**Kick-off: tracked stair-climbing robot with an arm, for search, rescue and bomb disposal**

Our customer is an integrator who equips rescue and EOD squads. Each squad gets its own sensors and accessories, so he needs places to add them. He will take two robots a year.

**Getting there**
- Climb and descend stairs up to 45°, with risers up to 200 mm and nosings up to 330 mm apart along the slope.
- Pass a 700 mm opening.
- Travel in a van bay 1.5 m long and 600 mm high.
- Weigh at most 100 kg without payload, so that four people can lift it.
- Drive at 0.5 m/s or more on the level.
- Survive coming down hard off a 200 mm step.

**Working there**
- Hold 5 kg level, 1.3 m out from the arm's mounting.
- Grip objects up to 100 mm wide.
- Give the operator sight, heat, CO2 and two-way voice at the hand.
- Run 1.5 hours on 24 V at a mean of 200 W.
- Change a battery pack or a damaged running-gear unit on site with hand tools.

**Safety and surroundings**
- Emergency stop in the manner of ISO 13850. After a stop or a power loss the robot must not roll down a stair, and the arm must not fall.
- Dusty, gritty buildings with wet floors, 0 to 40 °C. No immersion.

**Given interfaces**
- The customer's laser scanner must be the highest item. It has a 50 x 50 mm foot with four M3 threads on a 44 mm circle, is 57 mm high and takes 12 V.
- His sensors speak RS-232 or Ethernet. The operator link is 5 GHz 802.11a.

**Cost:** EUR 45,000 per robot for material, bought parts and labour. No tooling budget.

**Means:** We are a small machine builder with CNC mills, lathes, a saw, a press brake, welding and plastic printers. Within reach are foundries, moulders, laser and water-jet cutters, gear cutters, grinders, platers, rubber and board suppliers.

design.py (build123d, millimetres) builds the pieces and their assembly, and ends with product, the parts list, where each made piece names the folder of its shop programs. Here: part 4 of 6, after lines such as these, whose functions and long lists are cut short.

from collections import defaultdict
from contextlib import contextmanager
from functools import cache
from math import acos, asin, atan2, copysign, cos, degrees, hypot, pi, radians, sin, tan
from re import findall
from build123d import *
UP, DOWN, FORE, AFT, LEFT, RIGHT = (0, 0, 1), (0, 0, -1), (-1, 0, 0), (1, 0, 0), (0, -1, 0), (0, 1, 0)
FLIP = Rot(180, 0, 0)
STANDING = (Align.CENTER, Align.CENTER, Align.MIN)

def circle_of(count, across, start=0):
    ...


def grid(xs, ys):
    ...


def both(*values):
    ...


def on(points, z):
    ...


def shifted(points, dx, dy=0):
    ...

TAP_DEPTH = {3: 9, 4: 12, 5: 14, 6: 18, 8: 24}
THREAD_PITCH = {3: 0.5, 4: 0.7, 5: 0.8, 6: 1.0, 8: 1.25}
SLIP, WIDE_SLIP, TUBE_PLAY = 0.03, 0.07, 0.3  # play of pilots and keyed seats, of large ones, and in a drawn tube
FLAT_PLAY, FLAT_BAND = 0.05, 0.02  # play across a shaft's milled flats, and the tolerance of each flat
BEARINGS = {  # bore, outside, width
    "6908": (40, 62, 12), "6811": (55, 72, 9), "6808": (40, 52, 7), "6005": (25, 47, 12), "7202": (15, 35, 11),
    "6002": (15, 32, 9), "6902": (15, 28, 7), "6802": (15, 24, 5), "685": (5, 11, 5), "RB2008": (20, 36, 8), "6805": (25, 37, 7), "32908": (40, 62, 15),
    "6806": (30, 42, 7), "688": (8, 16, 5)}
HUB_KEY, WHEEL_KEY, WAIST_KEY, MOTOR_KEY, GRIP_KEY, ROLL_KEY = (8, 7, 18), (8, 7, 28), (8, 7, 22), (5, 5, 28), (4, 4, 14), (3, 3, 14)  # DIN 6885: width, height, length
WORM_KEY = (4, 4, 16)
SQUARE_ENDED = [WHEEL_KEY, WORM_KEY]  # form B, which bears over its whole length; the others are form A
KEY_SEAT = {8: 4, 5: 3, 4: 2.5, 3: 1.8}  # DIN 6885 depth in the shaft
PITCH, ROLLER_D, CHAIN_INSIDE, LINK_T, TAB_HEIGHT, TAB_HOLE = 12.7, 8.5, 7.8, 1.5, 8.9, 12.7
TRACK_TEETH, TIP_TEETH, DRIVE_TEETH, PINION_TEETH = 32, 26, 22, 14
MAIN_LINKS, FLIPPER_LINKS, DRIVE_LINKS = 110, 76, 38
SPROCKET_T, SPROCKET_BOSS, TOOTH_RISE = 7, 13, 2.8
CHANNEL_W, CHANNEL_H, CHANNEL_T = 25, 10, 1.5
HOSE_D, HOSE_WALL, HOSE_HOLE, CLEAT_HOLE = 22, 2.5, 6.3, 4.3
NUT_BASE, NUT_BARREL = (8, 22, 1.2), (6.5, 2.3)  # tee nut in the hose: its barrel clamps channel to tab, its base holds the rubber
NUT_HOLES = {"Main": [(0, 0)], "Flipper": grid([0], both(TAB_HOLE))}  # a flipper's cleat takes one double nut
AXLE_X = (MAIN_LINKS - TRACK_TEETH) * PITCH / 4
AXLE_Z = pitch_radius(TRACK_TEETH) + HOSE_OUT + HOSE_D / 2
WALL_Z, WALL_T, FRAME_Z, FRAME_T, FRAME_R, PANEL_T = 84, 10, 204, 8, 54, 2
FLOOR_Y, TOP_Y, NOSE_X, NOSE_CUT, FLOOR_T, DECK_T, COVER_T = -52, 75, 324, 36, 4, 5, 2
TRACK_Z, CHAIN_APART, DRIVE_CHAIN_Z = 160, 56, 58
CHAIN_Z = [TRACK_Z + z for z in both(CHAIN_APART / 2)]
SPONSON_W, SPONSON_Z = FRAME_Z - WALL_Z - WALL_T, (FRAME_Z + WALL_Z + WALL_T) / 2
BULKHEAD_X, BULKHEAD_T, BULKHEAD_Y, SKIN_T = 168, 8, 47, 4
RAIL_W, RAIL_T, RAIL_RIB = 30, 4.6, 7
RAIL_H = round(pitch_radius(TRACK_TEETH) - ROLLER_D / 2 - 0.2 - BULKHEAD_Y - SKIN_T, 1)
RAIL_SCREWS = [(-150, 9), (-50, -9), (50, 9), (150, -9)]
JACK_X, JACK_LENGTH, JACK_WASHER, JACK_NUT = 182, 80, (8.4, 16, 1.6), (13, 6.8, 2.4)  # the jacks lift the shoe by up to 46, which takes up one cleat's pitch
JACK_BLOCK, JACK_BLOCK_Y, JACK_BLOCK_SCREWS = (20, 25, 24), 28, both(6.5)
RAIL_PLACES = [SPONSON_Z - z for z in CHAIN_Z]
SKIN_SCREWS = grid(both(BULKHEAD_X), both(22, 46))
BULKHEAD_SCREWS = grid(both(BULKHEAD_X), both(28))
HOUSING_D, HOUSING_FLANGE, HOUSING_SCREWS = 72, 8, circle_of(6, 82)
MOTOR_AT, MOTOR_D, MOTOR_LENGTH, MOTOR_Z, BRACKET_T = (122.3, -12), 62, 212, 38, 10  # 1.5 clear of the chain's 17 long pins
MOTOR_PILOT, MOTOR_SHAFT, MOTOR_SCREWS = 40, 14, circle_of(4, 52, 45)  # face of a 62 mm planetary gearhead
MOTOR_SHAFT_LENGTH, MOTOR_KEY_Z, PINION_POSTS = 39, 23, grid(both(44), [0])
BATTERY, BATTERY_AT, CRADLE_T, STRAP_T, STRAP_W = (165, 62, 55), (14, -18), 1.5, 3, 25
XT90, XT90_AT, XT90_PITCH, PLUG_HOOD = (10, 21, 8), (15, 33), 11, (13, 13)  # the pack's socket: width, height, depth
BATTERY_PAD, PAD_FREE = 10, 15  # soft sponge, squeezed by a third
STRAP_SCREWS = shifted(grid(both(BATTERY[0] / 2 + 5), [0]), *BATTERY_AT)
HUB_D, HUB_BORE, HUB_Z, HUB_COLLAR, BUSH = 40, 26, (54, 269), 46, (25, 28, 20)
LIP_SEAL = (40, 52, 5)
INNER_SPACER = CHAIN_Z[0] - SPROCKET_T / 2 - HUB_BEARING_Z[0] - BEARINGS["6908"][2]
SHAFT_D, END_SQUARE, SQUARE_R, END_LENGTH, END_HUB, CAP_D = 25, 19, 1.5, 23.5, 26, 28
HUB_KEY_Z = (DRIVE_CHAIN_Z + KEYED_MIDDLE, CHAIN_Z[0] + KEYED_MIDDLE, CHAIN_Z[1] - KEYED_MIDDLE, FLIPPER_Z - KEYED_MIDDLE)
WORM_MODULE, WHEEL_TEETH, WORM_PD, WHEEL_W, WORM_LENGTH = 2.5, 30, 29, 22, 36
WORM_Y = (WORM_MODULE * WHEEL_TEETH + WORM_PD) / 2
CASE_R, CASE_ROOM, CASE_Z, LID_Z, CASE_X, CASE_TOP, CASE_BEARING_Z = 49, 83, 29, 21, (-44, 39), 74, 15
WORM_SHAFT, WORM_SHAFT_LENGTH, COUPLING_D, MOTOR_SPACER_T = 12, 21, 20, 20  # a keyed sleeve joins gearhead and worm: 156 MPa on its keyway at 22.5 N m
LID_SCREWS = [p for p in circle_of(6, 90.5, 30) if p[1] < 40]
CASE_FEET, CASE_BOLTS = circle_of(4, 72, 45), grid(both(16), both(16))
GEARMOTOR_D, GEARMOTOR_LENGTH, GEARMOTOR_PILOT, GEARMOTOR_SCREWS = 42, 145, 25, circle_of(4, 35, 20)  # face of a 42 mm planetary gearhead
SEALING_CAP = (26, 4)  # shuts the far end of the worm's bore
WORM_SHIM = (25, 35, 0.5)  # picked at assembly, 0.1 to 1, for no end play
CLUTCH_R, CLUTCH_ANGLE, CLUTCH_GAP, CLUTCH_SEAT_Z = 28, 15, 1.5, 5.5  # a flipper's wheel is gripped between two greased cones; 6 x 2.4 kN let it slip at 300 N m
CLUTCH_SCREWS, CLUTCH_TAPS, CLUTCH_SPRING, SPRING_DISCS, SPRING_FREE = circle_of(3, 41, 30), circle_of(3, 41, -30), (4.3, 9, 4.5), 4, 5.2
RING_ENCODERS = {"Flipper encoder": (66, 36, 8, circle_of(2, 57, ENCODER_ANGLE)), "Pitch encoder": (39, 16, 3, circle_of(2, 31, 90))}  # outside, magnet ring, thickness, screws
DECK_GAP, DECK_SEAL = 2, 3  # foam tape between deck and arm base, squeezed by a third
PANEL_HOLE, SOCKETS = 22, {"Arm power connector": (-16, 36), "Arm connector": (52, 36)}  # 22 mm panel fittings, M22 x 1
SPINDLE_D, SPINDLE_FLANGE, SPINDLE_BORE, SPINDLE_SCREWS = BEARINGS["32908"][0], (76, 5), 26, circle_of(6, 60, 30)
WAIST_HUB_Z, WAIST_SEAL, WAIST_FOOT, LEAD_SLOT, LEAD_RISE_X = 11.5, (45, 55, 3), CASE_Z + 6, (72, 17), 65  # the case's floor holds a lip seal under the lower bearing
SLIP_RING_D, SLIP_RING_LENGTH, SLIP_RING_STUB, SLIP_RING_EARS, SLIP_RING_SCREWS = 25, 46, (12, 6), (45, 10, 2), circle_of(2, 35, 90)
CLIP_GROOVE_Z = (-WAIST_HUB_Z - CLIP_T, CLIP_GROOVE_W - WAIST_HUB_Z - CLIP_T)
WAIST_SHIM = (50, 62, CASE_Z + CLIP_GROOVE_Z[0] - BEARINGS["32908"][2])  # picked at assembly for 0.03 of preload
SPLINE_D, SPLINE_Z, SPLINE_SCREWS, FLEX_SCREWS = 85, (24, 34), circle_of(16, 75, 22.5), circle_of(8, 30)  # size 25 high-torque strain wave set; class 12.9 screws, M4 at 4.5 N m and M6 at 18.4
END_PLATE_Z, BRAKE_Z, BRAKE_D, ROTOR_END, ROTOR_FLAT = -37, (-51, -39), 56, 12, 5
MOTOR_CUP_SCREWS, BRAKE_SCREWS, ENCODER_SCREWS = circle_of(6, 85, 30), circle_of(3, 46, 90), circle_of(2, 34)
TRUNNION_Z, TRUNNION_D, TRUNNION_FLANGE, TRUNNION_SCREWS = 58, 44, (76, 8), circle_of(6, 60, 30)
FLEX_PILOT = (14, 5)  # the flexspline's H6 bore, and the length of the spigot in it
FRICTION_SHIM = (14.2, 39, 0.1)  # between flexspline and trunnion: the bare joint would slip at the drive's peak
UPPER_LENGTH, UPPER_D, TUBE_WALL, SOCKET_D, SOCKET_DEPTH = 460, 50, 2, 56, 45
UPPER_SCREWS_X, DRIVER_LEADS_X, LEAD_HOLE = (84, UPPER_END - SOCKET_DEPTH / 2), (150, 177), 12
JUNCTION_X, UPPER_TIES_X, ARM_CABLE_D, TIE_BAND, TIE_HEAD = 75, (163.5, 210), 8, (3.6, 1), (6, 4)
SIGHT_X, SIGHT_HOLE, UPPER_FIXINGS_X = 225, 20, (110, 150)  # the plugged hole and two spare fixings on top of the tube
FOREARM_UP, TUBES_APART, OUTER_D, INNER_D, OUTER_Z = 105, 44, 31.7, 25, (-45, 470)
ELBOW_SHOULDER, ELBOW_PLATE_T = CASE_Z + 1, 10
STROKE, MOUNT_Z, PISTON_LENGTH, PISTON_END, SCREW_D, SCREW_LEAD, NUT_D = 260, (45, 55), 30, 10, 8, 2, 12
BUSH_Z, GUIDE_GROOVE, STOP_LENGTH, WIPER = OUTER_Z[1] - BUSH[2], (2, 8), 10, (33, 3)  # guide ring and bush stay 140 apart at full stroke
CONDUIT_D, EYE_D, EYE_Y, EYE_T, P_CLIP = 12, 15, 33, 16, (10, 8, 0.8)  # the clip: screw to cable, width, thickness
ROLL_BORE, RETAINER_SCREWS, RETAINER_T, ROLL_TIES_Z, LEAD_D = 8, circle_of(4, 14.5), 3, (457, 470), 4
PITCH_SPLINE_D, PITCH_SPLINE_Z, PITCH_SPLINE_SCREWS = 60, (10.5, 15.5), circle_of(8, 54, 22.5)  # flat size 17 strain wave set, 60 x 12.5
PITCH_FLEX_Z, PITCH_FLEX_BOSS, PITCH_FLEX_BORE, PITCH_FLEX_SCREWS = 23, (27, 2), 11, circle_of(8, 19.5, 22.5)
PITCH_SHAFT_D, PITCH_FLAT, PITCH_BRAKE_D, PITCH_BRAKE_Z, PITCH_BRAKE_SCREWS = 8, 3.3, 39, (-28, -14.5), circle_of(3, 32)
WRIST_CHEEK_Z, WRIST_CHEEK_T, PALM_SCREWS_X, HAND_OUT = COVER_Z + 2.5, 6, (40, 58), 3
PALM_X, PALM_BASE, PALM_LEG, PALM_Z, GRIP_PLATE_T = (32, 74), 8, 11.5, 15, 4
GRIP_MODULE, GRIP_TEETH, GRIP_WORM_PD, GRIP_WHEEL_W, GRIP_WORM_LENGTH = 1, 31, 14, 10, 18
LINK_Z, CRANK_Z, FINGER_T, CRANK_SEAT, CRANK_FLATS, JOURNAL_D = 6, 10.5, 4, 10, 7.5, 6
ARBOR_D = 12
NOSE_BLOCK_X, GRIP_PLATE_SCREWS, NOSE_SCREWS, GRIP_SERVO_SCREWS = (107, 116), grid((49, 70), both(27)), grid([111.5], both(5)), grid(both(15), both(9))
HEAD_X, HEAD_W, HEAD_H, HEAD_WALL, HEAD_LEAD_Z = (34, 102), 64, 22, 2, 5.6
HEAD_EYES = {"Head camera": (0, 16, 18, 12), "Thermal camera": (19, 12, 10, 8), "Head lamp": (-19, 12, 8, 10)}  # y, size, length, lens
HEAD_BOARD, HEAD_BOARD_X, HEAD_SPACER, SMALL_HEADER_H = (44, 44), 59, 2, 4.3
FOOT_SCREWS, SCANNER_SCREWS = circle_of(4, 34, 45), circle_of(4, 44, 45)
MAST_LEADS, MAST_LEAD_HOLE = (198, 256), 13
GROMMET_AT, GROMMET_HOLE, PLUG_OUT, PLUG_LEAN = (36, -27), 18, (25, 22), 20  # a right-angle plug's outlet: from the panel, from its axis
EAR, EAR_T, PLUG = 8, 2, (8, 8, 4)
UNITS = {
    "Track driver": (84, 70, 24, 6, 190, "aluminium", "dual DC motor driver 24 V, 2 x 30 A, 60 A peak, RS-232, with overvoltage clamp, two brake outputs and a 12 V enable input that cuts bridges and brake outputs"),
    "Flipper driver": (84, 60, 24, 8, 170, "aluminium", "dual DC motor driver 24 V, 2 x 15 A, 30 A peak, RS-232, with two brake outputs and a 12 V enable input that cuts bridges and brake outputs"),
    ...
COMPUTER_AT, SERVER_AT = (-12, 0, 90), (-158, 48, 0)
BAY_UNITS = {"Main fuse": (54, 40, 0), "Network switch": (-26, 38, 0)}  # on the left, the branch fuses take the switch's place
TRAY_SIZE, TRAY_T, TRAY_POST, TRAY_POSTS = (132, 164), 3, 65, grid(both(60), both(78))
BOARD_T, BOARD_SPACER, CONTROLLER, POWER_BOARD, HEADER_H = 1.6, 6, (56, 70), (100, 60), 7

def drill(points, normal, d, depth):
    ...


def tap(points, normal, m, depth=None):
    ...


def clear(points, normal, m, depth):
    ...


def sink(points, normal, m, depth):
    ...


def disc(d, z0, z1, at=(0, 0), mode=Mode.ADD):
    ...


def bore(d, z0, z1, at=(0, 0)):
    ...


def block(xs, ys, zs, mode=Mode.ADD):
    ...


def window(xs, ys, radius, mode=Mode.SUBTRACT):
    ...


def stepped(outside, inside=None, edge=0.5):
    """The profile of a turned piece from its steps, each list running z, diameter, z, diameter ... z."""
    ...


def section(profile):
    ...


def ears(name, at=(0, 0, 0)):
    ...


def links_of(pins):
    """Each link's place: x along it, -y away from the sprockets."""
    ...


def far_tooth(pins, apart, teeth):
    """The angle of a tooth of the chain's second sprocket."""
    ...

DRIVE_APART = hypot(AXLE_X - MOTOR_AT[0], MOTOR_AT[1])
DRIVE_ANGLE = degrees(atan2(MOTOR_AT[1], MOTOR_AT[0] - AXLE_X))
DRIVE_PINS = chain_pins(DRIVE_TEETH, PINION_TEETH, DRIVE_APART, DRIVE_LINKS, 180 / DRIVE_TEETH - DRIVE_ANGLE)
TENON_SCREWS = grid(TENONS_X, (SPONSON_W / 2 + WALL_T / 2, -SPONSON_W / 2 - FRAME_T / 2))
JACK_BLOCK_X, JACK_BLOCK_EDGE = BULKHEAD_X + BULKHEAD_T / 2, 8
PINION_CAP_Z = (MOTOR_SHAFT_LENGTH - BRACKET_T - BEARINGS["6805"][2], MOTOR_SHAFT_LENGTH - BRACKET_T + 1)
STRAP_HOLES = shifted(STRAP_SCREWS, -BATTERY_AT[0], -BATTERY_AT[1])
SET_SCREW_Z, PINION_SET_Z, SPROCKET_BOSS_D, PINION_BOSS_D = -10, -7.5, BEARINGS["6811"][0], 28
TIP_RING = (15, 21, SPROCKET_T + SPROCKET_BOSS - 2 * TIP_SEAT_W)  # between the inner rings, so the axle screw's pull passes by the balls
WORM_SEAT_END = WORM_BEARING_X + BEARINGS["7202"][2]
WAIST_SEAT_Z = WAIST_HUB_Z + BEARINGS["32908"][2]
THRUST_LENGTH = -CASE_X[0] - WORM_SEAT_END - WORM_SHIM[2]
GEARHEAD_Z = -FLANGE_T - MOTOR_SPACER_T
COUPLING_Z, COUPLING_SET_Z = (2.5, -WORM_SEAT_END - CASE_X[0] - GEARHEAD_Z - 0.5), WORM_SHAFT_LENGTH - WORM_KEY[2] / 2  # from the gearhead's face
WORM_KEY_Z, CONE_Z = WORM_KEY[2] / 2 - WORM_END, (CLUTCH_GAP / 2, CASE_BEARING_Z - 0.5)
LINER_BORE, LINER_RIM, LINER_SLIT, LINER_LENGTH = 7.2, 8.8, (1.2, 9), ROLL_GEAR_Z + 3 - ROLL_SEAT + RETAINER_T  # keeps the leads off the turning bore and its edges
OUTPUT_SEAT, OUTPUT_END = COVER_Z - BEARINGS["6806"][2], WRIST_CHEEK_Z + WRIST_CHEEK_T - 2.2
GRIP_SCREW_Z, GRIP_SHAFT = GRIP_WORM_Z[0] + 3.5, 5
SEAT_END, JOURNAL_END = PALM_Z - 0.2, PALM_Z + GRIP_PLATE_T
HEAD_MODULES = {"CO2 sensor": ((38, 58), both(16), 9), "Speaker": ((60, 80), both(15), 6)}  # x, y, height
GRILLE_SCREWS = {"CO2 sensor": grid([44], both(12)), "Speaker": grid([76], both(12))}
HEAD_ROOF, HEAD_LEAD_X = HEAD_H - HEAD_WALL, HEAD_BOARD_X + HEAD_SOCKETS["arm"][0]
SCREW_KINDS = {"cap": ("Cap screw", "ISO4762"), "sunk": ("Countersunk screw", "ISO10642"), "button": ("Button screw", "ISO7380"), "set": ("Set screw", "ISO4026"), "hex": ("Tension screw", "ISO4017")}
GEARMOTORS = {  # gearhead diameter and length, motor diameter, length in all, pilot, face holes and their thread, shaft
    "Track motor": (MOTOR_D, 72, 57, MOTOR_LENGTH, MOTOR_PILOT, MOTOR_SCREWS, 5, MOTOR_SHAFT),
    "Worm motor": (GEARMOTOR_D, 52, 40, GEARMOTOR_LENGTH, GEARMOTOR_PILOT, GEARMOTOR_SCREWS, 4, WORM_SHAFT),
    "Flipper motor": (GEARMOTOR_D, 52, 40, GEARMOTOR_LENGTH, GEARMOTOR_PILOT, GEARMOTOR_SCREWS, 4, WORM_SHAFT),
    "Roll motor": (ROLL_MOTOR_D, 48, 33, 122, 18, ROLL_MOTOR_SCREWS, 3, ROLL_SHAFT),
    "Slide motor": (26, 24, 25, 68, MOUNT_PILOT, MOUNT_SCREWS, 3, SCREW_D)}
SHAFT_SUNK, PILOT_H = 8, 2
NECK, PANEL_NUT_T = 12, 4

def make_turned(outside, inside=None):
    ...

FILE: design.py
def make_cable_bush():
    """A head at one end, four barbed fingers at the other."""
    inside, shank, rim = LINER_BORE / 2, ROLL_BORE / 2 - 0.05, LINER_RIM / 2
    with BuildPart() as bush:
        revolve(section([(inside, 0), (inside + 0.4, -1), (rim, -1), (rim, 0), (shank, 0), (shank, LINER_LENGTH + 0.2), (rim, LINER_LENGTH + 0.2),
                         (shank, LINER_LENGTH + 1.5), (inside, LINER_LENGTH + 1.5)]), Axis.Z)
        with Locations((0, 0, LINER_LENGTH - LINER_SLIT[1])), PolarLocations(shank, 4):
            Box(3, LINER_SLIT[0], LINER_LENGTH, align=STANDING, mode=Mode.SUBTRACT)
    return bush.part


def make_tube_grommet(d, hole, blind=False):
    """A rubber grommet as it lies in a tube's wall, on the +y side."""
    with BuildPart() as grommet:
        with BuildSketch(Plane.XZ):
            Circle(hole / 2 + 1.5)
        extrude(amount=-d)
        bore(d, *both(hole))
        with BuildSketch(Plane.XZ):
            Circle(hole / 2 + 0.1)
        extrude(amount=-d)
        disc(d + 3, *both(hole), mode=Mode.INTERSECT)
        bore(d - 2 * TUBE_WALL, *both(hole))
        if not blind:
            drill([(0, d, 0)], RIGHT, hole - 2.4, d)
    return grommet.part


def make_scanner():
    with BuildPart() as scanner:
        with BuildSketch():
            RectangleRounded(50, 50, 6)
        extrude(amount=26)
        revolve(section([(0, 26), (20, 26), (22, 48), (23, 48), (23, 54), (20, 57), (0, 57)]), Axis.Z)
        tap(on(SCANNER_SCREWS, 0), DOWN, 3)
    return scanner.part


def make_circular_spline(outside, inside, ends, holes, m):
    with BuildPart() as spline:
        revolve(section(stepped([ends[0], outside - SLIP, ends[1]], [ends[0], inside, ends[1]])), Axis.Z)
        clear(on(holes, ends[1]), UP, m, ends[1] - ends[0])
    return spline.part


FLEX_BOSS = 8


def make_flexspline():
    with BuildPart() as cup:
        bottom = TRUNNION_Z - FLEX_BOSS
        revolve(section(stepped([SPLINE_Z[0], 62.6, bottom + 1, 39.5, TRUNNION_Z], [SPLINE_Z[0], 61, bottom, FLEX_PILOT[0], TRUNNION_Z], 0.3)), Axis.Z)
        tap(on(FLEX_SCREWS, TRUNNION_Z), UP, 6, FLEX_BOSS)
    return cup.part


def make_friction_shim():
    inside, outside, thick = FRICTION_SHIM
    with BuildPart() as shim:
        disc(outside, TRUNNION_Z, TRUNNION_Z + thick)
        bore(inside, TRUNNION_Z, TRUNNION_Z + thick)
        clear(on(FLEX_SCREWS, TRUNNION_Z + thick), UP, 6, thick)
    return shim.part


def make_flatted_hub(outside, shaft=ROTOR_END, flat=ROTOR_FLAT):
    """Wave generator or brake hub, with a D bore for the rotor shaft."""
    with BuildPart() as hub:
        revolve(section(stepped(outside)), Axis.Z)
        with BuildSketch(Plane.XY.offset(outside[0])):
            Circle(shaft / 2)
            window((flat + 0.02, shaft), both(shaft), 1)
        extrude(amount=outside[-1] - outside[0], mode=Mode.SUBTRACT)
    return hub.part


def make_brake():
    with BuildPart() as brake:
        revolve(section(stepped([BRAKE_Z[0], BRAKE_D, BRAKE_Z[1]], [BRAKE_Z[0], 22.5, BRAKE_Z[1]])), Axis.Z)
        sink(on(BRAKE_SCREWS, BRAKE_Z[0]), DOWN, 3, BRAKE_Z[1] - BRAKE_Z[0])
        tap(on(ENCODER_SCREWS, BRAKE_Z[0]), DOWN, 3, 7)
    return brake.part


ENCODER_T = 5


def make_encoder():
    with BuildPart() as encoder:
        disc(44, BRAKE_Z[0] - ENCODER_T, BRAKE_Z[0])
        bore(15, BRAKE_Z[0] - 3, BRAKE_Z[0])
        sink(on(ENCODER_SCREWS, BRAKE_Z[0] - ENCODER_T), DOWN, 3, ENCODER_T)
    return encoder.part


SLIP_RING_TOP = SLIP_RING_LENGTH + SLIP_RING_STUB[1]


def make_slip_ring():
    with BuildPart() as capsule:
        with BuildSketch():
            SlotOverall(*SLIP_RING_EARS[:2], rotation=90)
        extrude(amount=SLIP_RING_EARS[2])
        disc(SLIP_RING_D, 0, SLIP_RING_LENGTH)
        drill([(0, 0, SLIP_RING_LENGTH)], UP, SLIP_RING_STUB[0] + 0.2, SHAFT_SUNK)
        sink(on(SLIP_RING_SCREWS, 0), DOWN, 3, SLIP_RING_EARS[2])
    return capsule.part


def make_slip_ring_rotor():
    return make_turned([SLIP_RING_LENGTH - SHAFT_SUNK + 0.2, SLIP_RING_STUB[0], SLIP_RING_TOP])


def make_limit_switch():
    with BuildPart() as switch:
        block((OUTER_D / 2 - 2, OUTER_D / 2 + 4), both(3.5), both(10))
        bore(OUTER_D, *both(10))
    return switch.part


def make_pitch_flexspline():
    boss, thick = PITCH_FLEX_BOSS
    with BuildPart() as cup:
        revolve(section(stepped([PITCH_SPLINE_Z[0], 43, PITCH_FLEX_Z - 1, boss, PITCH_FLEX_Z], [PITCH_SPLINE_Z[0], 42, PITCH_FLEX_Z - thick, PITCH_FLEX_BORE, PITCH_FLEX_Z], 0.3)), Axis.Z)
        clear(on(PITCH_FLEX_SCREWS, PITCH_FLEX_Z), UP, 4, thick)
    return cup.part


def make_pitch_brake():
    with BuildPart() as brake:
        revolve(section(stepped([PITCH_BRAKE_Z[0], PITCH_BRAKE_D, PITCH_BRAKE_Z[1]], [PITCH_BRAKE_Z[0], 17, PITCH_BRAKE_Z[1]])), Axis.Z)
        tap(on(PITCH_BRAKE_SCREWS, PITCH_BRAKE_Z[0]), DOWN, 3, 7)
        tap(on(RING_ENCODERS["Pitch encoder"][3], PITCH_BRAKE_Z[1]), UP, 3, 6)
    return brake.part


GRIP_SERVO_X = PALM_X[1] - PALM_BASE


def make_gripper_servo():
    with BuildPart() as servo:
        with BuildSketch(Plane.XY.offset(-PALM_Z + 1)):
            window((PALM_X[0] + 1, GRIP_SERVO_X), both(20), 3, Mode.ADD)
        extrude(amount=2 * PALM_Z - 2)
        drill([(GRIP_SERVO_X, 0, 0)], AFT, GRIP_SHAFT + 0.2, SHAFT_SUNK)
        tap([(GRIP_SERVO_X, y, z) for y, z in GRIP_SERVO_SCREWS], AFT, 3, 7)
    return servo.part


def make_head_eye(name):
    y, size, length, lens = HEAD_EYES[name]
    wall = HEAD_X[1] - HEAD_WALL
    with BuildPart() as eye:
        block((wall - length, wall), (y - size / 2, y + size / 2), (HEAD_ROOF - size, HEAD_ROOF))
        with Locations(Plane((wall, y, HEAD_ROOF - size / 2), z_dir=AFT)):
            Cylinder(lens / 2, HEAD_WALL + 1, align=STANDING)
    return eye.part


def make_head_module(name):
    xs, ys, high = HEAD_MODULES[name]
    with BuildPart() as module:
        block(xs, ys, (HEAD_ROOF - high, HEAD_ROOF))
        tap(on(GRILLE_SCREWS[name], HEAD_ROOF), UP, 3, 5)
    return module.part


# ---- What each piece is
AL, HARD_AL, SHEET_AL, STEEL, BRONZE = "aluminium 6061-T6", "aluminium 7075-T6", "aluminium 5052-H32", "alloy steel 42CrMo4", "phosphor bronze"
BRIGHT, DARK, BLACK = "aluminium", "#4a4c50 anodised", "#1e1f21 anodised"
MADE = {
    (AL, BRIGHT): ["Bulkhead", "Motor bracket", "Torque arm", "Board tray", "Bearing housing", "Inner hub spacer", "Outer hub spacer", "Main channel", "Flipper channel",
                   "Outer flipper plate", "Inner flipper plate", "Spacer block", "Root collar", "Tip spacer", "Inner tension block", "Gear case", "Case lid", "Thrust ring",
                   "Motor flange", "Elbow socket", "Turntable", "Turret cheek", "Shoulder block", "Gear cup", "Brake cup", "Motor end plate", "Upper tube", "Elbow cheek",
                   "Tube clamp", "Outer tube", "Inner tube", "Slide mount", "Wrist yoke", "Roll retainer", "Wrist housing", "Drive cheek", "Idler cheek", "Palm",
                   "Gripper plate", "Nose block", "Elbow spacer", "Mast tube", "Mast cap", "Mast collar", "Pinion cap", "Jack block", "Waist case", "Waist lid",
                   "Elbow flange", "Slide piston", "Slide stop", "Motor spacer", "Gear cover", "Brake cover"],
    (AL, BLACK): ["Floor", "Inner wall", "Side frame", "Side panel", "Sponson roof", "Sponson floor", "Deck", "Arm base", "Plinth side", "Plinth top", "Plinth front", "Plinth riser",
                  "Plinth back", "Roll plate", "Mast foot"],
    (AL, DARK): ["Tension block", "End cap", "Finned cover", "Side fins"],
    (HARD_AL, BRIGHT): ["Hollow hub", "Drive sprocket", "Tie bar", "Root hub", "Trunnion", "Idler trunnion", "Pitch hub"],
    (HARD_AL, DARK): ["Track sprocket", "Tip sprocket"],
    (HARD_AL, BLACK): ["Finger crank", "Finger link"],
    (SHEET_AL, BLACK): ["End cover", "Battery strap", "Battery tray"],
    (STEEL, "blackened steel"): ["Cross shaft", "Elbow shaft", "Waist spindle", "Tip axle", "Drive pinion", "Rotor shaft", "Roll gear", "Roll pinion", "Gripper arbor",
                                 "Worm coupling", "Clutch cone", "Pitch shaft"],
    (STEEL, "steel"): ["Worm", "Gripper worm"],
    ("acetal (POM)", "white plastic"): ["Chain rail", "Tension shoe", "Flipper guide"],
    ("rubber EPDM", "#565a68 plastic"): ["Main cleat", "Flipper cleat"],
    ("rubber EPDM", "black rubber"): ["Forearm rest", "Jaw pad"],
    ("foam", "black rubber"): ["Battery pad"],
    ("PA12", "black plastic"): ["Jaw", "Search head", "Cable trough", "Upper gear guard", "Lower gear guard", "Camera riser"],
    ("FR4", "green plastic"): ["Controller board", "Power board", "Head board"]}
PIECES = {name: {"folder": name.lower().replace(" ", "_"), "material": material, "finish": finish} for (material, finish), names in MADE.items() for name in names}


def gauged_flats(count, across, ends):
    return {"general": "ISO 2768-mK", "features": [{"at": [x, y, end], "place": FLAT_BAND} for end in ends for x, y in circle_of(count, across - FLAT_PLAY, 90)]}


TOLERANCES = {"Elbow shaft": gauged_flats(4, END_SQUARE, both(ELBOW_SHOULDER + END_LENGTH / 2)), "Gripper arbor": gauged_flats(2, CRANK_FLATS, both((CRANK_Z + SEAT_END) / 2)),
              "Pitch hub": gauged_flats(4, END_SQUARE, [(WRIST_CHEEK_Z + OUTPUT_END) / 2]), "together": [["Turntable", "Turret cheek"]]}


def tapped(points, normal, m, depth=None):
    return [{"male": False, "d": m, "pitch": THREAD_PITCH[m], "from": list(p), "to": list(Vector(p) - Vector(normal) * (depth or TAP_DEPTH[m]))} for p in points]


def buy(name, what, finish="steel", grams=None, material=None, threads=None, **more):
    PIECES[name] = {k: v for k, v in dict(bought=what, finish=finish, grams=grams, material=material, threads=threads, **more).items() if v}


def buy_motor(name, what, grams, shaft_grams):
    buy(name, what, "aluminium", grams, threads=tapped(on(GEARMOTORS[name][5], 0), UP, GEARMOTORS[name][6]))
    buy(name + " shaft", what, grams=shaft_grams)


SLIDE_DRIVE = "lead screw drive Tr8x2 with 24 V 30 W geared motor 5:1, 1 kN thrust bearings, encoder and bronze nut"
STRAIN_WAVE = "strain wave gear component set, size 25, 160:1, high torque, with Oldham coupling in the wave generator"
FRAMELESS = "frameless brushless motor 76 x 27, 24 V 1.3 N m, with Hall sensors"
BRAKE = "spring-applied brake 24 V 1.2 N m"
PITCH_GEAR = "flat strain wave gear component set, size 17, 100:1, 16 N m, 37 N m peak"
PITCH_MOTOR = "frameless brushless motor 48 x 13.5, 24 V 0.2 N m, 0.6 N m peak, with Hall sensors"
PITCH_BRAKE = "spring-applied brake 24 V 0.14 N m"
GRIP_SERVO = "servo gearmotor 24 V 1 N m 85 rpm with multiturn encoder, CAN driver and enable input"
SLIP_RING = "capsule slip ring 25 mm, 6 ways of 10 A and 12 of 2 A"
FITTING_THREAD = [{"male": True, "d": PANEL_HOLE, "pitch": 1, "from": [0, 0, 0], "to": [0, 0, -NECK]}]
buy_motor("Track motor", "geared DC motor 24 V 250 W, 62 mm planetary gearhead 43:1, with spring-applied brake 0.6 N m, encoder and suppression", 2520, 55)
for name, ratio in (("Worm motor", 51), ("Flipper motor", 81)):
    buy_motor(name, f"geared DC motor 24 V 200 W, 42 mm planetary gearhead {ratio}:1 with {WORM_SHAFT} mm keyed shaft, spring-applied brake 0.1 N m, absolute multiturn encoder and suppression", 860, 24)
for name, shaft in (("Worm wheel", SHAFT_D), ("Waist wheel", SPINDLE_D)):
    buy(name, f"throated worm wheel CuSn12Ni, module {WORM_MODULE}, {WHEEL_TEETH} teeth, for a single-start worm of {WORM_PD}, bore {shaft} with two keyways", "bronze", material=BRONZE)
buy("Flipper wheel", f"throated worm wheel rim CuSn12Ni, module {WORM_MODULE}, {WHEEL_TEETH} teeth, for a single-start worm of {WORM_PD}, bored with two {CLUTCH_ANGLE} degree cones", "bronze", material=BRONZE)
buy("Clutch spring", f"{SPRING_DISCS} conical spring washers DIN 6796 M4 in series, {SPRING_FREE} free and {CLUTCH_SPRING[2]} fitted", "blackened steel", 1.5, "spring steel")
for name, grams, ring_grams in (("Flipper encoder", 35, 20), ("Pitch encoder", 5, 2)):
    buy(name, what := f"magnetic absolute ring encoder 5 V, {RING_ENCODERS[name][0]} mm, multiturn", "green plastic", grams)
    buy(name + " ring", what, "blackened steel", ring_grams)
buy("Gripper wheel", f"throated worm wheel CuSn12Ni, module {GRIP_MODULE}, {GRIP_TEETH} teeth, for a single-start worm of {GRIP_WORM_PD}, bore {ARBOR_D} with keyway", "bronze", material=BRONZE)
for name, size in (("Worm shim", WORM_SHIM), ("Waist shim", WAIST_SHIM), ("Tip ring", TIP_RING)):
    buy(name, "shim ring DIN 988 {:g}x{:g}x{:g}".format(*size), material="steel")
buy_motor("Roll motor", "geared DC motor 24 V 20 W, 36 mm planetary gearhead 516:1, 10 N m, with spring-applied brake 0.05 N m, absolute multiturn encoder and suppression", 450, 12)
buy_motor("Slide motor", SLIDE_DRIVE, 170, 105)
buy("Lead nut", SLIDE_DRIVE, "bronze", 10)
buy("Circular spline", STRAIN_WAVE, grams=180)
buy("Flexspline", STRAIN_WAVE, grams=100, threads=tapped(on(FLEX_SCREWS, TRUNNION_Z), UP, 6, FLEX_BOSS))
buy("Wave generator", STRAIN_WAVE, grams=140)
buy("Friction shim", "diamond-coated friction shim {}x{}x{} with eight 6.6 mm holes, cut to drawing".format(*FRICTION_SHIM), material="steel")
buy("Shoulder stator", FRAMELESS, "copper", 400)
buy("Shoulder rotor", FRAMELESS, grams=170)
buy("Shoulder brake", BRAKE, "blackened steel", 170, threads=tapped(on(ENCODER_SCREWS, BRAKE_Z[0]), DOWN, 3, 7))
buy("Brake hub", BRAKE, grams=20)
buy("Shoulder encoder", "magnetic multiturn absolute encoder 5 V", "green plastic", 12)
buy("Encoder magnet", "MAGNET 6x2")
buy("Piston magnet", f"MAGNET {NUT_D}x{PISTON_END}")
for name, grams in (("Pitch spline", 50), ("Pitch flexspline", 18), ("Pitch wave generator", 32)):
    buy(name, PITCH_GEAR, grams=grams)
buy("Pitch stator", PITCH_MOTOR, "copper", 55)
buy("Pitch rotor", PITCH_MOTOR, grams=22)
buy("Pitch brake", PITCH_BRAKE, "blackened steel", 55,
    threads=tapped(on(PITCH_BRAKE_SCREWS, PITCH_BRAKE_Z[0]), DOWN, 3, 7) + tapped(on(RING_ENCODERS["Pitch encoder"][3], PITCH_BRAKE_Z[1]), UP, 3, 6))
buy("Pitch brake hub", PITCH_BRAKE, grams=5)
buy("Gripper servo", GRIP_SERVO, "black plastic", 80, threads=tapped([(GRIP_SERVO_X, y, z) for y, z in GRIP_SERVO_SCREWS], AFT, 3, 7))
buy("Gripper servo shaft", GRIP_SERVO, grams=4)
buy("Slip ring", SLIP_RING, "black plastic", 50)
buy("Slip ring rotor", SLIP_RING, "black plastic", 10)
buy("Slip ring bush", f"rubber bush {SLIP_RING_STUB[0]} x {SPINDLE_BORE} x 5", "black rubber", 3, "rubber EPDM")
buy("Waist seal", "felt ring {}x{}x{}".format(*WAIST_SEAL), "grey rubber", 1, "felt")
buy("Slide bush", "flanged aluminium-backed PTFE-lined bush 25x28x21.5", "aluminium", 9)
buy("Guide ring", "PTFE guide band 5.8 x 1.55, scarf cut", "black plastic", 1, "PTFE", flexible=True)
buy("Slide wiper", "wiper ring 25x{}x{}".format(*WIPER), "black rubber", 1, "rubber NBR")
buy("Limit switch", "reed limit switch for round tube", "black plastic", 3)
buy("Tube plug", "rubber tube plug for a 32 mm tube, with cable entry", "black rubber", 4, "rubber EPDM")
for name, length in (("Arm cable tie", 200), ("Motor cable tie", 150)):
    buy(name, f"cable tie {TIE_BAND[0]} x {length}", "black plastic", 1, "PA6", flexible=True)
for name in ("Coil cable tie", "Loom cable tie"):
    buy(name, f"cable tie {TIE_BAND[0]} x 100 on a self-adhesive base", "black plastic", 1, "PA6", flexible=True)
buy("Cable clip", f"nylon P-clip {ARM_CABLE_D} mm", "black plastic", 1, "PA6")
buy("Junction nut", "ISO10511 M3", "zinc steel")
for tube_name, hole in (("Mast", MAST_LEAD_HOLE), ("Upper arm", LEAD_HOLE)):
    buy(tube_name + " grommet", f"rubber grommet for a {hole} mm hole in a {TUBE_WALL} mm wall, {tube_name.lower()}", "black rubber", 1, "rubber EPDM")
buy("Main chain", f"roller chain 08B-1, {MAIN_LINKS} links, A1 tab on every second link", "blackened steel", 1080, "steel")
buy("Front flipper chain", f"roller chain 08B-1, {FLIPPER_LINKS} links, K1 tabs on every second link, front", "blackened steel", 800, "steel")
buy("Rear flipper chain", f"roller chain 08B-1, {FLIPPER_LINKS} links, K1 tabs on every second link, rear", "blackened steel", 800, "steel")
buy("Drive chain", f"roller chain 08B-1, {DRIVE_LINKS} links", "blackened steel", 330, "steel")
for kind, what in (("Main", "slab-base tee nut M4, base 8 x 22"), ("Flipper", "double slab-base tee nut M4, 25.4 centres")):
    buy(kind + " cleat nut", what, "zinc steel", material="steel", threads=tapped(on(NUT_HOLES[kind], 0), DOWN, 4, NUT_BARREL[1] + NUT_BASE[2]))
buy("Jack washer", "ISO7089 M8", "zinc steel")
buy("Jack nut", "ISO7040 M8", "zinc steel")
buy("Thumb screw", "knurled thumb screw DIN 653 M4x12", "zinc steel", material="steel", threads=[{**tapped([(0, 0, 0)], UP, 4)[0], "male": True}])
buy("Battery plug", "keyed anti-spark battery plug XT90, 90 A, right-angle", "yellow plastic", 15)
buy("Edge guard", f"rubber edge trim for a {WALL_T} mm plate", "black rubber", material="rubber EPDM")
buy("Deck seal", f"self-adhesive closed-cell foam tape {DECK_T} x {DECK_SEAL}", "black rubber", 1, "foam")
buy("Sight plug", f"blind rubber grommet for a {SIGHT_HOLE} mm hole in a {TUBE_WALL} mm wall", "black rubber", 2, "rubber EPDM")
buy("Sealing cap", "rubber-covered gearbox sealing cap {}x{}".format(*SEALING_CAP), "black rubber", 4, "rubber NBR")
buy("Hub seal", "rotary shaft lip seal {}x{}x{}".format(*LIP_SEAL), "black rubber", 8, "rubber NBR")
buy("Hub bush", "flanged wrapped PTFE-lined bush 25x28x21.5", "bronze", 24)
buy("Spindle circlip", "retaining ring DIN 471 40x1.75", "blackened steel", 6, "spring steel", flexible=True)
for washer in ("shaft", "housing"):
    buy(f"Thrust bearing {washer} washer", "thrust ball bearing F6-14M 6x14x5", material="steel")
buy("Battery", "hard-case lithium-polymer battery 3S 11.1 V 20 Ah 25C with XT90 socket, protected by its management unit and thermistor, rated for two in series", "blue plastic", 1300)
buy("Tray post", f"hexagon spacer M4 x {TRAY_POST}", "aluminium", 6, threads=tapped([(0, 0, 0)], DOWN, 4) + tapped([(0, 0, TRAY_POST)], UP, 4))
for name, high in (("Board spacer", BOARD_SPACER), ("Head spacer", HEAD_SPACER)):
    buy(name, f"nylon spacer 3.2 x 6 x {high}", "white plastic", material="PA6")
buy("Stop button", "latching emergency stop button 22 mm, 24 V 6 A", "red plastic", 45, threads=FITTING_THREAD)
buy("Reset button", "flush momentary push button 22 mm, 24 V 3 A", "black plastic", 20, threads=FITTING_THREAD)
buy("Isolator", "battery isolator switch 22 mm, 48 V 100 A", "#b4cbbb plastic", 60, threads=FITTING_THREAD)
buy("Antenna", "5 GHz panel antenna, 22 mm mount, with SMA elbow", "white plastic", 50, threads=FITTING_THREAD)
buy("Arm connector", "keyed circular panel socket with right-angle plug, 22 mm, 16 poles of 3 A, screened", "#5c3038 plastic", 40, threads=FITTING_THREAD)
buy("Arm power connector", "keyed circular panel socket with right-angle plug, 22 mm, 4 poles of 30 A", "#5c3038 plastic", 45, threads=FITTING_THREAD)
buy("Panel nut", "panel nut M22 x 1", "black plastic", 2, "PA6", [{"male": False, "d": PANEL_HOLE, "pitch": 1, "from": [0, 0, 0], "to": [0, 0, PANEL_NUT_T]}])
buy("Grommet", f"rubber grommet for an {GROMMET_HOLE} mm hole", "black rubber", 2, "rubber EPDM")
buy("Cable bush", f"nylon snap bush for an {ROLL_BORE} mm hole, {LINER_LENGTH:g} long", "black plastic", 0.3, "PA6", flexible=True)
buy("Laser scanner", "laser scanner 30 m, 270 degrees, 12 V 4 W", "#d0d0cc plastic", 130, threads=tapped(on(SCANNER_SCREWS, 0), DOWN, 3))
buy("Head camera", "CCD camera 12 V 1 W, 16 mm", "black plastic", 10)
buy("Thermal camera", "thermal array 32 x 24, 3.3 V, I2C", "steel", 3)
buy("Head lamp", "LED lamp 12 V 1 W", "white plastic", 3)
buy("CO2 sensor", "infrared CO2 sensor 5 V, UART", "brass", 6, threads=tapped(on(GRILLE_SCREWS["CO2 sensor"], HEAD_ROOF), UP, 3, 5))
buy("Speaker", "speaker 8 ohm 1 W with amplified microphone", "black plastic", 5, threads=tapped(on(GRILLE_SCREWS["Speaker"], HEAD_ROOF), UP, 3, 5))
for unit, (*_, grams, finish, what) in UNITS.items():
    buy(unit, what, finish, grams)

# ---- Assembly, step by step: each call places a copy, gives it to a body and adds its step to the order
PLACES, BODIES, STEPS = defaultdict(list), defaultdict(list, hull=[]), [[]]
JOINS, JOINTS, COUPLES, LOOPS, DRIVES, STOPS, CABLES = [], [], [], [], [], [], []


def spot(frame, point=(0, 0, 0)):
    return [round(v, 4) for v in (frame * Pos(*point)).position]


def heading(frame, way):
    return [round(v, 6) for v in (frame * Pos(*way)).position - frame.position]


def facing(origin, z_dir, x_dir=None):
    return Location(Plane(origin, x_dir=x_dir, z_dir=z_dir))


def place(name, body, at):
    PLACES[name].append(at)
    BODIES[body].append(f"{name}-{len(PLACES[name])}")
    return BODIES[body][-1]


def put(copies, frame, way, travel=40, **how):
    STEPS[-1].append({"put": copies, "from": heading(frame, way), "travel": travel, **how} if STEPS[-1] else {"put": copies})
    return copies


def fit(name, body, at, way=UP, travel=40, **how):
    return put([place(name, body, at)], at, way, travel, **how)[0]


def fit_all(name, body, places, way=UP, travel=40):
    return put([place(name, body, at) for at in places], places[0], way, travel)


def by_way_of(frame, *moves):
    """The last step's way has corners; the moves lead from its place outward."""
    STEPS[-1][-1] = {"put": STEPS[-1][-1]["put"], "path": [heading(frame, move) for move in moves]}


@contextmanager
def bench(name, frame, way=UP, travel=60):
    """A sub-assembly, built aside and then fitted as one."""
    STEPS.append([])
    yield
    steps = STEPS.pop()
    STEPS[-1].append({"group": name, "steps": steps})
    put(["@" + name], frame, way, travel)


def join(a, b, how):
    JOINS.append([a, b, how])


def screws(kind, m, length, body, frame, points, normal=UP, finish="blackened steel", locked=True):
    """The robot shakes, so every screw but those of the battery doors goes in with medium thread lock."""
    title, standard = SCREW_KINDS[kind]
    buy(name := f"{title} M{m}x{length}" + " with thread lock" * locked, f"{standard} M{m}x{length}", finish)
    return fit_all(name, body, [frame * facing(p, normal) for p in points], UP, length + 2)


def dowels(d, length, body, places, way=UP):
    buy(name := f"Dowel {d}x{length}", f"ISO2338 {d}x{length}")
    return fit_all(name, body, places, way, length + 5)


def key(size, d, body, frame, z):
    buy(name := "Key {}x{}x{}".format(*size), "parallel key DIN 6885 {} {}x{}x{}".format("AB"[size in SQUARE_ENDED], *size), material="steel")
    return fit(name, body, frame * Pos(d / 2 - KEY_SEAT[size[0]], 0, z), AFT, 10)


def bearing(size, at, way, housing, outer_body, inner_body, travel=40):
    """Presses a bearing into its housing, and gives its inner ring; without a housing it slides in, and both rings are given."""
    what = {"7202": "angular contact ball bearing 7202 15x35x11", "RB2008": "crossed roller bearing RB2008 20x36x8",
            "32908": "taper roller bearing 32908 40x62x15"}.get(size, "sealed ball bearing {}-2RS C3 {}x{}x{}".format(size, *BEARINGS[size]))  # C3: pressed rings take up the normal play
    for ring in ("outer", "inner"):
        buy(f"Bearing {size} {ring} ring", what, material="steel")
    outer, inner = put([place(f"Bearing {size} outer ring", outer_body, at), place(f"Bearing {size} inner ring", inner_body, at)], at, way, travel)
    if housing:
        join(outer, housing, "press")
    return inner if housing else (outer, inner)


def unit(name, frame, at=(0, 0, 0), body="hull", length=6, travel=40):
    at = frame * Pos(*at[:2]) * Rot(0, 0, at[2])
    fit(name, body, at, UP, travel)
    screws("button", 3, length, body, at, on(ears(name), EAR_T))


def fitting(name, at, panel):
    fit(name, "hull", at, UP, 50)
    fit("Panel nut", "hull", at * Pos(0, 0, -panel - PANEL_NUT_T), DOWN)


def grommets(name, body, tube_copy, places):
    """A grommet is squeezed into its hole and has a lip on each side; the inner lip is left off"""
    for at in places:
        join(fit(name + " grommet", body, at, RIGHT, 8), tube_copy, "press")


def ties(name, body, holder, places, how="tie"):
    wind(bands := [place(name + " cable tie", body, at) for at in places])
    for band in bands:
        join(band, holder, how)


def clip(body, at):
    fit("Cable clip", body, at, UP, 15)
    screws("button", 3, 6, body, at, [(0, 0, 2 * P_CLIP[2])])


def hinge(name, on_body, moves, frame, span=None, axis=UP):
    JOINTS.append({"name": name, "type": "hinge", "on": on_body, "moves": moves, "at": spot(frame), "axis": heading(frame, axis), **({"range": span} if span else {})})


def drive(joint, by, rated, peak, speed, **more):
    DRIVES.append({"joint": joint, "by": by, "rated": rated, "peak": peak, "speed": speed, **more})


def worm_place(frame, apart, teeth, wheel_angle):
    return frame * facing((0, apart, 0), AFT, LEFT) * Rot(0, 0, teeth * (wheel_angle - 90))


def keyed_wheel(name, size, d, body, output, travel):
    for turn in (0, 180):
        key(size, d, body, output * Rot(0, 0, turn), 0)
    return fit(name, body, output, DOWN, travel)


def slipping_wheel(joint, body, output, travel):
    """A flipper's wheel in its clutch, which is set on the bench with a torque wrench; gives the wheel."""
    for turn in (0, 180):
        key(WHEEL_KEY, SHAFT_D, body, output * Rot(0, 0, turn), 0)
    with bench(joint + " clutch", output, DOWN, travel):
        wheel = fit("Flipper wheel", body, output)
        for at in (output, output * FLIP):
            fit("Clutch cone", body, at)
        for at in (output, output * FLIP):
            fit_all("Clutch spring", body, [at * Pos(*p, CLUTCH_SEAT_Z) for p in CLUTCH_SCREWS])
            screws("cap", 4, 20, body, at, on(CLUTCH_SCREWS, CLUTCH_SEAT_Z + CLUTCH_SPRING[2]))
    return wheel


def shaft_output(joint, frame, output, fixed, moving, case):
    """The output of a flipper or elbow gearbox, in two sealed ball bearings; gives its wheel."""
    name, travel = ("Elbow shaft", 90) if joint == "elbow" else ("Cross shaft", 340)
    rings = [bearing("6005", frame * Pos(0, 0, 2 - CASE_Z), UP, case, fixed, moving, 60)]
    with bench(joint + " output", frame, UP, travel):
        shaft = fit(name, moving, output)
        with bench(joint + " lid", frame, DOWN, travel):
            rings.append(bearing("6005", frame * Pos(0, 0, CASE_BEARING_Z), DOWN, fit("Case lid", fixed, frame), fixed, moving))
        wheel = keyed_wheel("Worm wheel", WHEEL_KEY, SHAFT_D, moving, output, travel) if joint == "elbow" else slipping_wheel(joint, moving, output, travel)
    for ring in rings:
        join(ring, shaft, "press")
    return wheel


def waist_output(frame, output, fixed, moving, case):
    """The waist's hollow spindle, between two seals and in two taper roller bearings that the lid preloads against a shim; gives its wheel."""
    join(fit("Hub seal", fixed, frame * Pos(0, 0, -CASE_Z) * FLIP, DOWN, 70), case, "press")
    fit("Waist shim", fixed, frame * Pos(0, 0, -CASE_Z), UP, 70)
    fit("Bearing 32908 outer ring", fixed, lower_at := frame * Pos(0, 0, CLIP_GROOVE_Z[0]) * FLIP, DOWN, 70)
    with bench("waist output", frame, UP, 90):
        spindle = fit("Waist spindle", moving, output)
        with bench("waist lid", frame, DOWN, 90):
            lid = fit("Waist lid", fixed, frame)
            join(fit("Waist seal", fixed, frame * Pos(0, 0, WAIST_SEAT_Z + 0.3)), lid, "glue")
            upper = bearing("32908", frame * Pos(0, 0, WAIST_HUB_Z), DOWN, lid, fixed, moving)
        wheel = keyed_wheel("Waist wheel", WAIST_KEY, SPINDLE_D, moving, output, 60)
        STEPS[-1].append({"put": [place("Spindle circlip", moving, output * Pos(0, 0, -WAIST_HUB_Z))], "in_place": "opened"})
        lower = fit("Bearing 32908 inner ring", moving, lower_at)
    for cone in (upper, lower):
        join(cone, spindle, "press")
    return wheel

# 30:1 at 37% in the greased worm, from 9.1 N m (16.5 peak) at 51:1 and 14.5 N m (22.5 peak) at 81:1
WORM_RATINGS = {"Worm motor": (100, 180, 30), "Flipper motor": (160, 250, 19)}


def worm_gearbox(joint, frame, fixed, moving, angle, span, motor_name="Worm motor", flange_name="Motor flange"):
    """Builds one gearbox round its output shaft; gives the place of its motor flange."""
    spinning, output = joint + " worm", frame * Rot(0, 0, angle)
    worm_at, flange_at = worm_place(frame, WORM_Y, WHEEL_TEETH, angle), frame * facing((CASE_X[0], WORM_Y, 0), AFT, RIGHT)
    case = fit("Waist case" if joint == "waist" else "Gear case", fixed, frame)
    _, back = bearing("7202", worm_at * Pos(0, 0, WORM_SEAT_END) * FLIP, UP, None, fixed, spinning, 90)
    wheel = waist_output(frame, output, fixed, moving, case) if joint == "waist" else shaft_output(joint, frame, output, fixed, moving, case)
    screws("sunk", 4, 16, fixed, frame, on(LID_SCREWS, CASE_Z))
    with bench(spinning + " and bearing", worm_at, DOWN, 90):
        worm = fit("Worm", spinning, worm_at)
        _, front = bearing("7202", worm_at * Pos(0, 0, -WORM_SEAT_END), DOWN, None, fixed, spinning)
    STEPS[-1][-1].update(lead=pi * WORM_MODULE, at=spot(worm_at))
    for ring in (back, front):
        join(ring, worm, "press")
    key(WORM_KEY, WORM_SHAFT, spinning, worm_at, WORM_KEY_Z)
    by_way_of(worm_at, (0, 0, -30))
    fit("Worm shim", fixed, flange_at * Pos(0, 0, THRUST_LENGTH), DOWN)
    fit("Thrust ring", fixed, flange_at, DOWN)
    with bench(joint + " motor", flange_at, DOWN):
        shaft_at = worm_at * Pos(0, 0, CASE_X[0] + GEARHEAD_Z)
        motor = put([place(motor_name, fixed, flange_at * Pos(0, 0, GEARHEAD_Z)), place(motor_name + " shaft", spinning, shaft_at)], flange_at, DOWN)
        key(WORM_KEY, WORM_SHAFT, spinning, shaft_at, COUPLING_SET_Z)
        fit("Worm coupling", spinning, shaft_at)
        screws("set", 4, 4, spinning, shaft_at, [(-COUPLING_D / 2, 0, COUPLING_SET_Z)], FORE)
        fit("Motor spacer", fixed, flange_at, UP, 60)
        fit(flange_name, fixed, flange_at)
        screws("sunk", 4, 40, fixed, flange_at, on(GEARMOTOR_SCREWS, 0))
    screws("cap", 5, 90, fixed, flange_at, on(CASE_BOLTS, CASE_X[1] - CASE_X[0]))
    join(fit("Sealing cap", fixed, flange_at * Pos(0, 0, CASE_X[1] - CASE_X[0]), UP, 10), case, "press")
    hinge(joint, fixed, moving, frame, span)
    hinge(spinning, fixed, spinning, worm_at)
    COUPLES.append({"follows": spinning, "drive": joint, "ratio": WHEEL_TEETH, "between": [worm, wheel]})
    drive(joint, motor, *WORM_RATINGS[motor_name], brake=True)
    return flange_at


def wind(copies):
    """A chain or band is laid round its seat and closed."""
    STEPS[-1].append({"put": copies, "in_place": "wound"})


def track(chain_name, chains_at, kind, body, frame, pins, holes):
    """Winds the chains on, and screws a channel and a hose cleat to each tab as it comes round a sprocket, where a key has room; gives the chains."""
    wind(chains := [place(chain_name, body, at) for at in chains_at])
    for link in links_of(pins)[::2]:
        at = frame * link * Pos(0, -TAB_HEIGHT) * Rot(0, 0, 180)
        for s in (-1, 1):
            screws("button", 4, 8, body, at, [(0, -LINK_T, s * holes)], LEFT)
            by_way_of(at, (0, -9, 0), (0, 0, s * 10), (0, 50, 0))
        fit(kind + " channel", body, at, RIGHT, 30)
        with bench(f"{kind.lower()} cleat {len(PLACES[kind + ' channel'])}", at, RIGHT, 30):
            fit(kind + " cleat", body, at * Pos(0, CHANNEL_T + HOSE_D / 2))
            fit_all(kind + " cleat nut", body, [at * facing((0, CHANNEL_T, z), RIGHT, AFT) for z in (both(holes) if kind == "Main" else [0])])
            by_way_of(at, (0, HOSE_D / 4, 0), (0, 0, 2 * holes + 35))
    return chains


def chain_couple(follows, driver, wheels, chain):
    COUPLES.append({"follows": follows, "drive": driver, "between": wheels, "belt": chain})


HULL = Pos(0, 0, AXLE_Z)
FLOOR, TOP = HULL * Pos(0, 0, FLOOR_Y), HULL * Pos(0, 0, TOP_Y)
SIDES = {"left": HULL * Rot(90, 0, 0), "right": HULL * Rot(0, 0, 180) * Rot(90, 0, 0)}
AXLES = {"left": {"rear": AXLE_X, "front": -AXLE_X}, "right": {"front": AXLE_X, "rear": -AXLE_X}}  # the driven axle first
SPROCKETS, PINIONS, WALLS = defaultdict(list), {}, {}


def hub_joint(side, end):
    return f"{side} track" if AXLES[side][end] > 0 else f"{side} idler"


def side_unit(side):
    frame = SIDES[side]
    WALLS[side] = fit("Inner wall", "hull", frame * Pos(0, 0, WALL_Z))

    def housings(face):
        for end, x in AXLES[side].items():
            at = frame * Pos(x, 0, 0) * face
            with bench(f"housing {len(PLACES['Bearing housing']) + 1}", at, DOWN, 80):
                housing = fit("Bearing housing", "hull", at)
                rings[end].append(bearing("6908", at, UP, housing, "hull", hub_joint(side, end)))
            screws("sunk", 4, 16, "hull", at, on(HOUSING_SCREWS, -HOUSING_FLANGE), DOWN)
            unsealed[end] = housing, at

    def seals():
        """While a hub is pressed in, a tube backs the inner ring through the seal's empty seat; the greased seal follows, over a sleeve that covers the key seat."""
        for housing, at in unsealed.values():
            join(fit("Hub seal", "hull", at * Pos(0, 0, -HOUSING_FLANGE), DOWN, 60), housing, "press")

    rings, hubs, unsealed = defaultdict(list), {}, {}
    housings(Pos(0, 0, WALL_Z))
    for end, x in AXLES[side].items():
        body, axle = hub_joint(side, end), frame * Pos(x, 0, 0)
        with bench(body + " hub", axle, UP, 80):
            hubs[end] = fit("Hollow hub", body, axle)
            for way, end_face, key_z, sprocket, spacer, spacer_z in (
                    (DOWN, Pos(0, 0, HUB_Z[0]), HUB_KEY_Z[1], Pos(0, 0, CHAIN_Z[0]) * FLIP, "Inner hub spacer", CHAIN_Z[0] - SPROCKET_T / 2 - INNER_SPACER),
                    (UP, Pos(0, 0, HUB_Z[1]) * FLIP, HUB_KEY_Z[2], Pos(0, 0, CHAIN_Z[1]), "Outer hub spacer", CHAIN_Z[1] + SPROCKET_T / 2)):
                join(fit("Hub bush", body, axle * end_face, DOWN), hubs[end], "press")
                key(HUB_KEY, HUB_D, body, axle, key_z)
                SPROCKETS[body].append(fit("Track sprocket", body, axle * sprocket, UP, 110))
                fit(spacer, body, axle * Pos(0, 0, spacer_z), way, 90)
        hinge(body, "hull", body, axle)
    seals()
    body, axle = f"{side} track", frame * Pos(AXLE_X, 0, 0)
    key(HUB_KEY, HUB_D, body, axle, HUB_KEY_Z[0])
    SPROCKETS[body].append(fit("Drive sprocket", body, at := axle * Pos(0, 0, DRIVE_CHAIN_Z) * FLIP))
    screws("set", 5, 8, body, at, [(0, -HUB_D / 2 - 8, SET_SCREW_Z)], LEFT)
    for s in (1, -1):
        bulkhead = frame * facing((s * JACK_BLOCK_X, 0, SPONSON_Z), (-s, 0, 0), (0, 0, s))
        with bench(f"{side} bulkhead {s}", bulkhead, UP):
            fit("Bulkhead", "hull", bulkhead)
            fit("Jack block", "hull", frame * facing((s * JACK_BLOCK_X, JACK_BLOCK_Y, TRACK_Z), (0, -s, 0), (s, 0, 0)), AFT)
            screws("sunk", 5, 20, "hull", bulkhead, [(0, JACK_BLOCK_Y + y, BULKHEAD_T) for y in JACK_BLOCK_SCREWS])
            if s > 0:
                unit("Computer" if side == "left" else "Video server", bulkhead * Pos(0, 0, BULKHEAD_T), COMPUTER_AT)
    screws("sunk", 5, 20, "hull", frame, on(BULKHEAD_SCREWS, WALL_Z), DOWN)
    unit("Serial server", frame * Pos(*SERVER_AT[:2], WALL_Z) * FLIP, length=8)
    wind([guard := place("Edge guard", "hull", frame * Pos(0, 0, WALL_Z))])
    join(guard, WALLS[side], "glue")
    fit("Side frame", "hull", frame * Pos(0, 0, FRAME_Z), UP, 80)
    screws("sunk", 5, 16, "hull", frame, on(BULKHEAD_SCREWS, FRAME_Z + FRAME_T))
    housings(Pos(0, 0, FRAME_Z + FRAME_T) * FLIP)
    seals()
    for end in hubs:
        for ring in rings[end]:
            join(ring, hubs[end], "press")
    sponson_floor(side)
    sponson_roof(side)


def sponson_floor(side):
    skin = SIDES[side] * Rot(0, 0, 180) * Pos(0, BULKHEAD_Y, SPONSON_Z) * Rot(-90, 0, 0)
    fit("Sponson floor", "hull", skin)
    screws("sunk", 4, 12, "hull", skin, on(SKIN_SCREWS, SKIN_T))
    screws("sunk", 3, 10, "hull", skin, on(TENON_SCREWS, SKIN_T))
    for y in RAIL_PLACES:
        fit("Chain rail", "hull", skin * Pos(0, y, SKIN_T))
        screws("sunk", 3, 8, "hull", skin, on(shifted(RAIL_SCREWS, 0, y), SKIN_T + RAIL_T))
    bay = SIDES[side] * Pos(0, -BULKHEAD_Y, SPONSON_Z) * Rot(-90, 0, 0)
    cradle = fit("Battery tray", "hull", bay * Pos(*BATTERY_AT), UP, 110)
    fit_all("Tray post", "hull", [bay * Pos(*p, CRADLE_T) for p in STRAP_SCREWS], UP, 110)
    screws("sunk", 4, 16, "hull", bay, on(STRAP_SCREWS, -SKIN_T), DOWN)
    for name, at in zip(("Main fuse", "Network switch" if side == "right" else "Branch fuses"), BAY_UNITS.values()):
        unit(name, bay, at, travel=110)
    # A pack is unplugged, freed by two thumb screws, and charged off the robot
    join(fit("Battery pad", "hull", at := bay * Pos(*BATTERY_AT, CRADLE_T), UP, 110), cradle, "glue")
    fit("Battery", "hull", pack := at * Pos(0, 0, BATTERY_PAD), UP, 110)
    join(fit("Battery plug", "hull", pack * facing((BATTERY[0] / 2, *XT90_AT), AFT, RIGHT), UP, 10), f"Battery-{len(PLACES['Battery'])}", "press")
    fit("Battery strap", "hull", at * Pos(0, 0, TRAY_POST))
    fit_all("Thumb screw", "hull", [at * Pos(*p, TRAY_POST + STRAP_T) for p in STRAP_HOLES], UP, 14)


def sponson_roof(side):
    skin = SIDES[side] * Pos(0, BULKHEAD_Y, SPONSON_Z) * Rot(-90, 0, 0)
    fit("Sponson roof", "hull", skin)
    screws("sunk", 4, 12, "hull", skin, on(SKIN_SCREWS, SKIN_T))
    # The jacks turn freely in the shoe, which their nuts carry; they are set from above, with one cleat taken off
    shoe, jacks, washer = skin * Pos(0, SPONSON_Z - TRACK_Z, SKIN_T), grid(both(JACK_X), [0]), JACK_WASHER[2]
    with bench(side + " tensioner", shoe, UP, JACK_LENGTH):
        fit("Tension shoe", "hull", shoe)
        fit_all("Jack washer", "hull", [shoe * Pos(*p, RAIL_H) for p in jacks])
        screws("hex", 8, JACK_LENGTH, "hull", shoe, on(jacks, RAIL_H + washer), finish="zinc steel")
        fit_all("Jack washer", "hull", [shoe * Pos(*p) * FLIP for p in jacks], UP, JACK_LENGTH)
        fit_all("Jack nut", "hull", [shoe * Pos(*p, -washer) * FLIP for p in jacks], UP, JACK_LENGTH)


def track_motor(side, way):
    frame, body = SIDES[side], side + " pinion"
    face = frame * Pos(*MOTOR_AT, MOTOR_Z)
    shaft = face * Rot(0, 0, DRIVE_ANGLE + far_tooth(DRIVE_PINS, DRIVE_APART, PINION_TEETH))
    with bench(side + " motor", frame, way, 260):
        fit("Motor bracket", "hull", face)
        motor = put([place("Track motor", "hull", face), place("Track motor shaft", body, shaft)], face, DOWN)
        screws("sunk", 5, 20, "hull", face, on(MOTOR_SCREWS, BRACKET_T))
        key(MOTOR_KEY, MOTOR_SHAFT, body, shaft, MOTOR_KEY_Z)
        cap_at, pinion_at = face * Pos(0, 0, BRACKET_T), shaft * Pos(0, 0, DRIVE_CHAIN_Z - MOTOR_Z) * FLIP
        with bench(side + " pinion cap", face):  # pressed together off the motor and then slid on, so the gearhead's bearings take no press force
            ring = bearing("6805", cap_at * Pos(0, 0, PINION_CAP_Z[0]), UP, fit("Pinion cap", "hull", cap_at), "hull", body)
            PINIONS[side] = fit("Drive pinion", body, pinion_at)
            join(ring, PINIONS[side], "press")
        screws("button", 6, 40, "hull", cap_at, on(PINION_POSTS, PINION_CAP_Z[1]))
        screws("set", 5, 6, body, pinion_at, [(0, -MOTOR_SHAFT / 2 - 6, PINION_SET_Z)], LEFT)
    hinge(body, "hull", body, face)
    drive(side + " track", motor, 19, 70, 560, brake=True)


def floor_screws(side, feet, m=4, length=12):
    screws("button", m, length, "hull", SIDES[side], [(x, FLOOR_Y - FLOOR_T, z) for x, z in feet], LEFT)
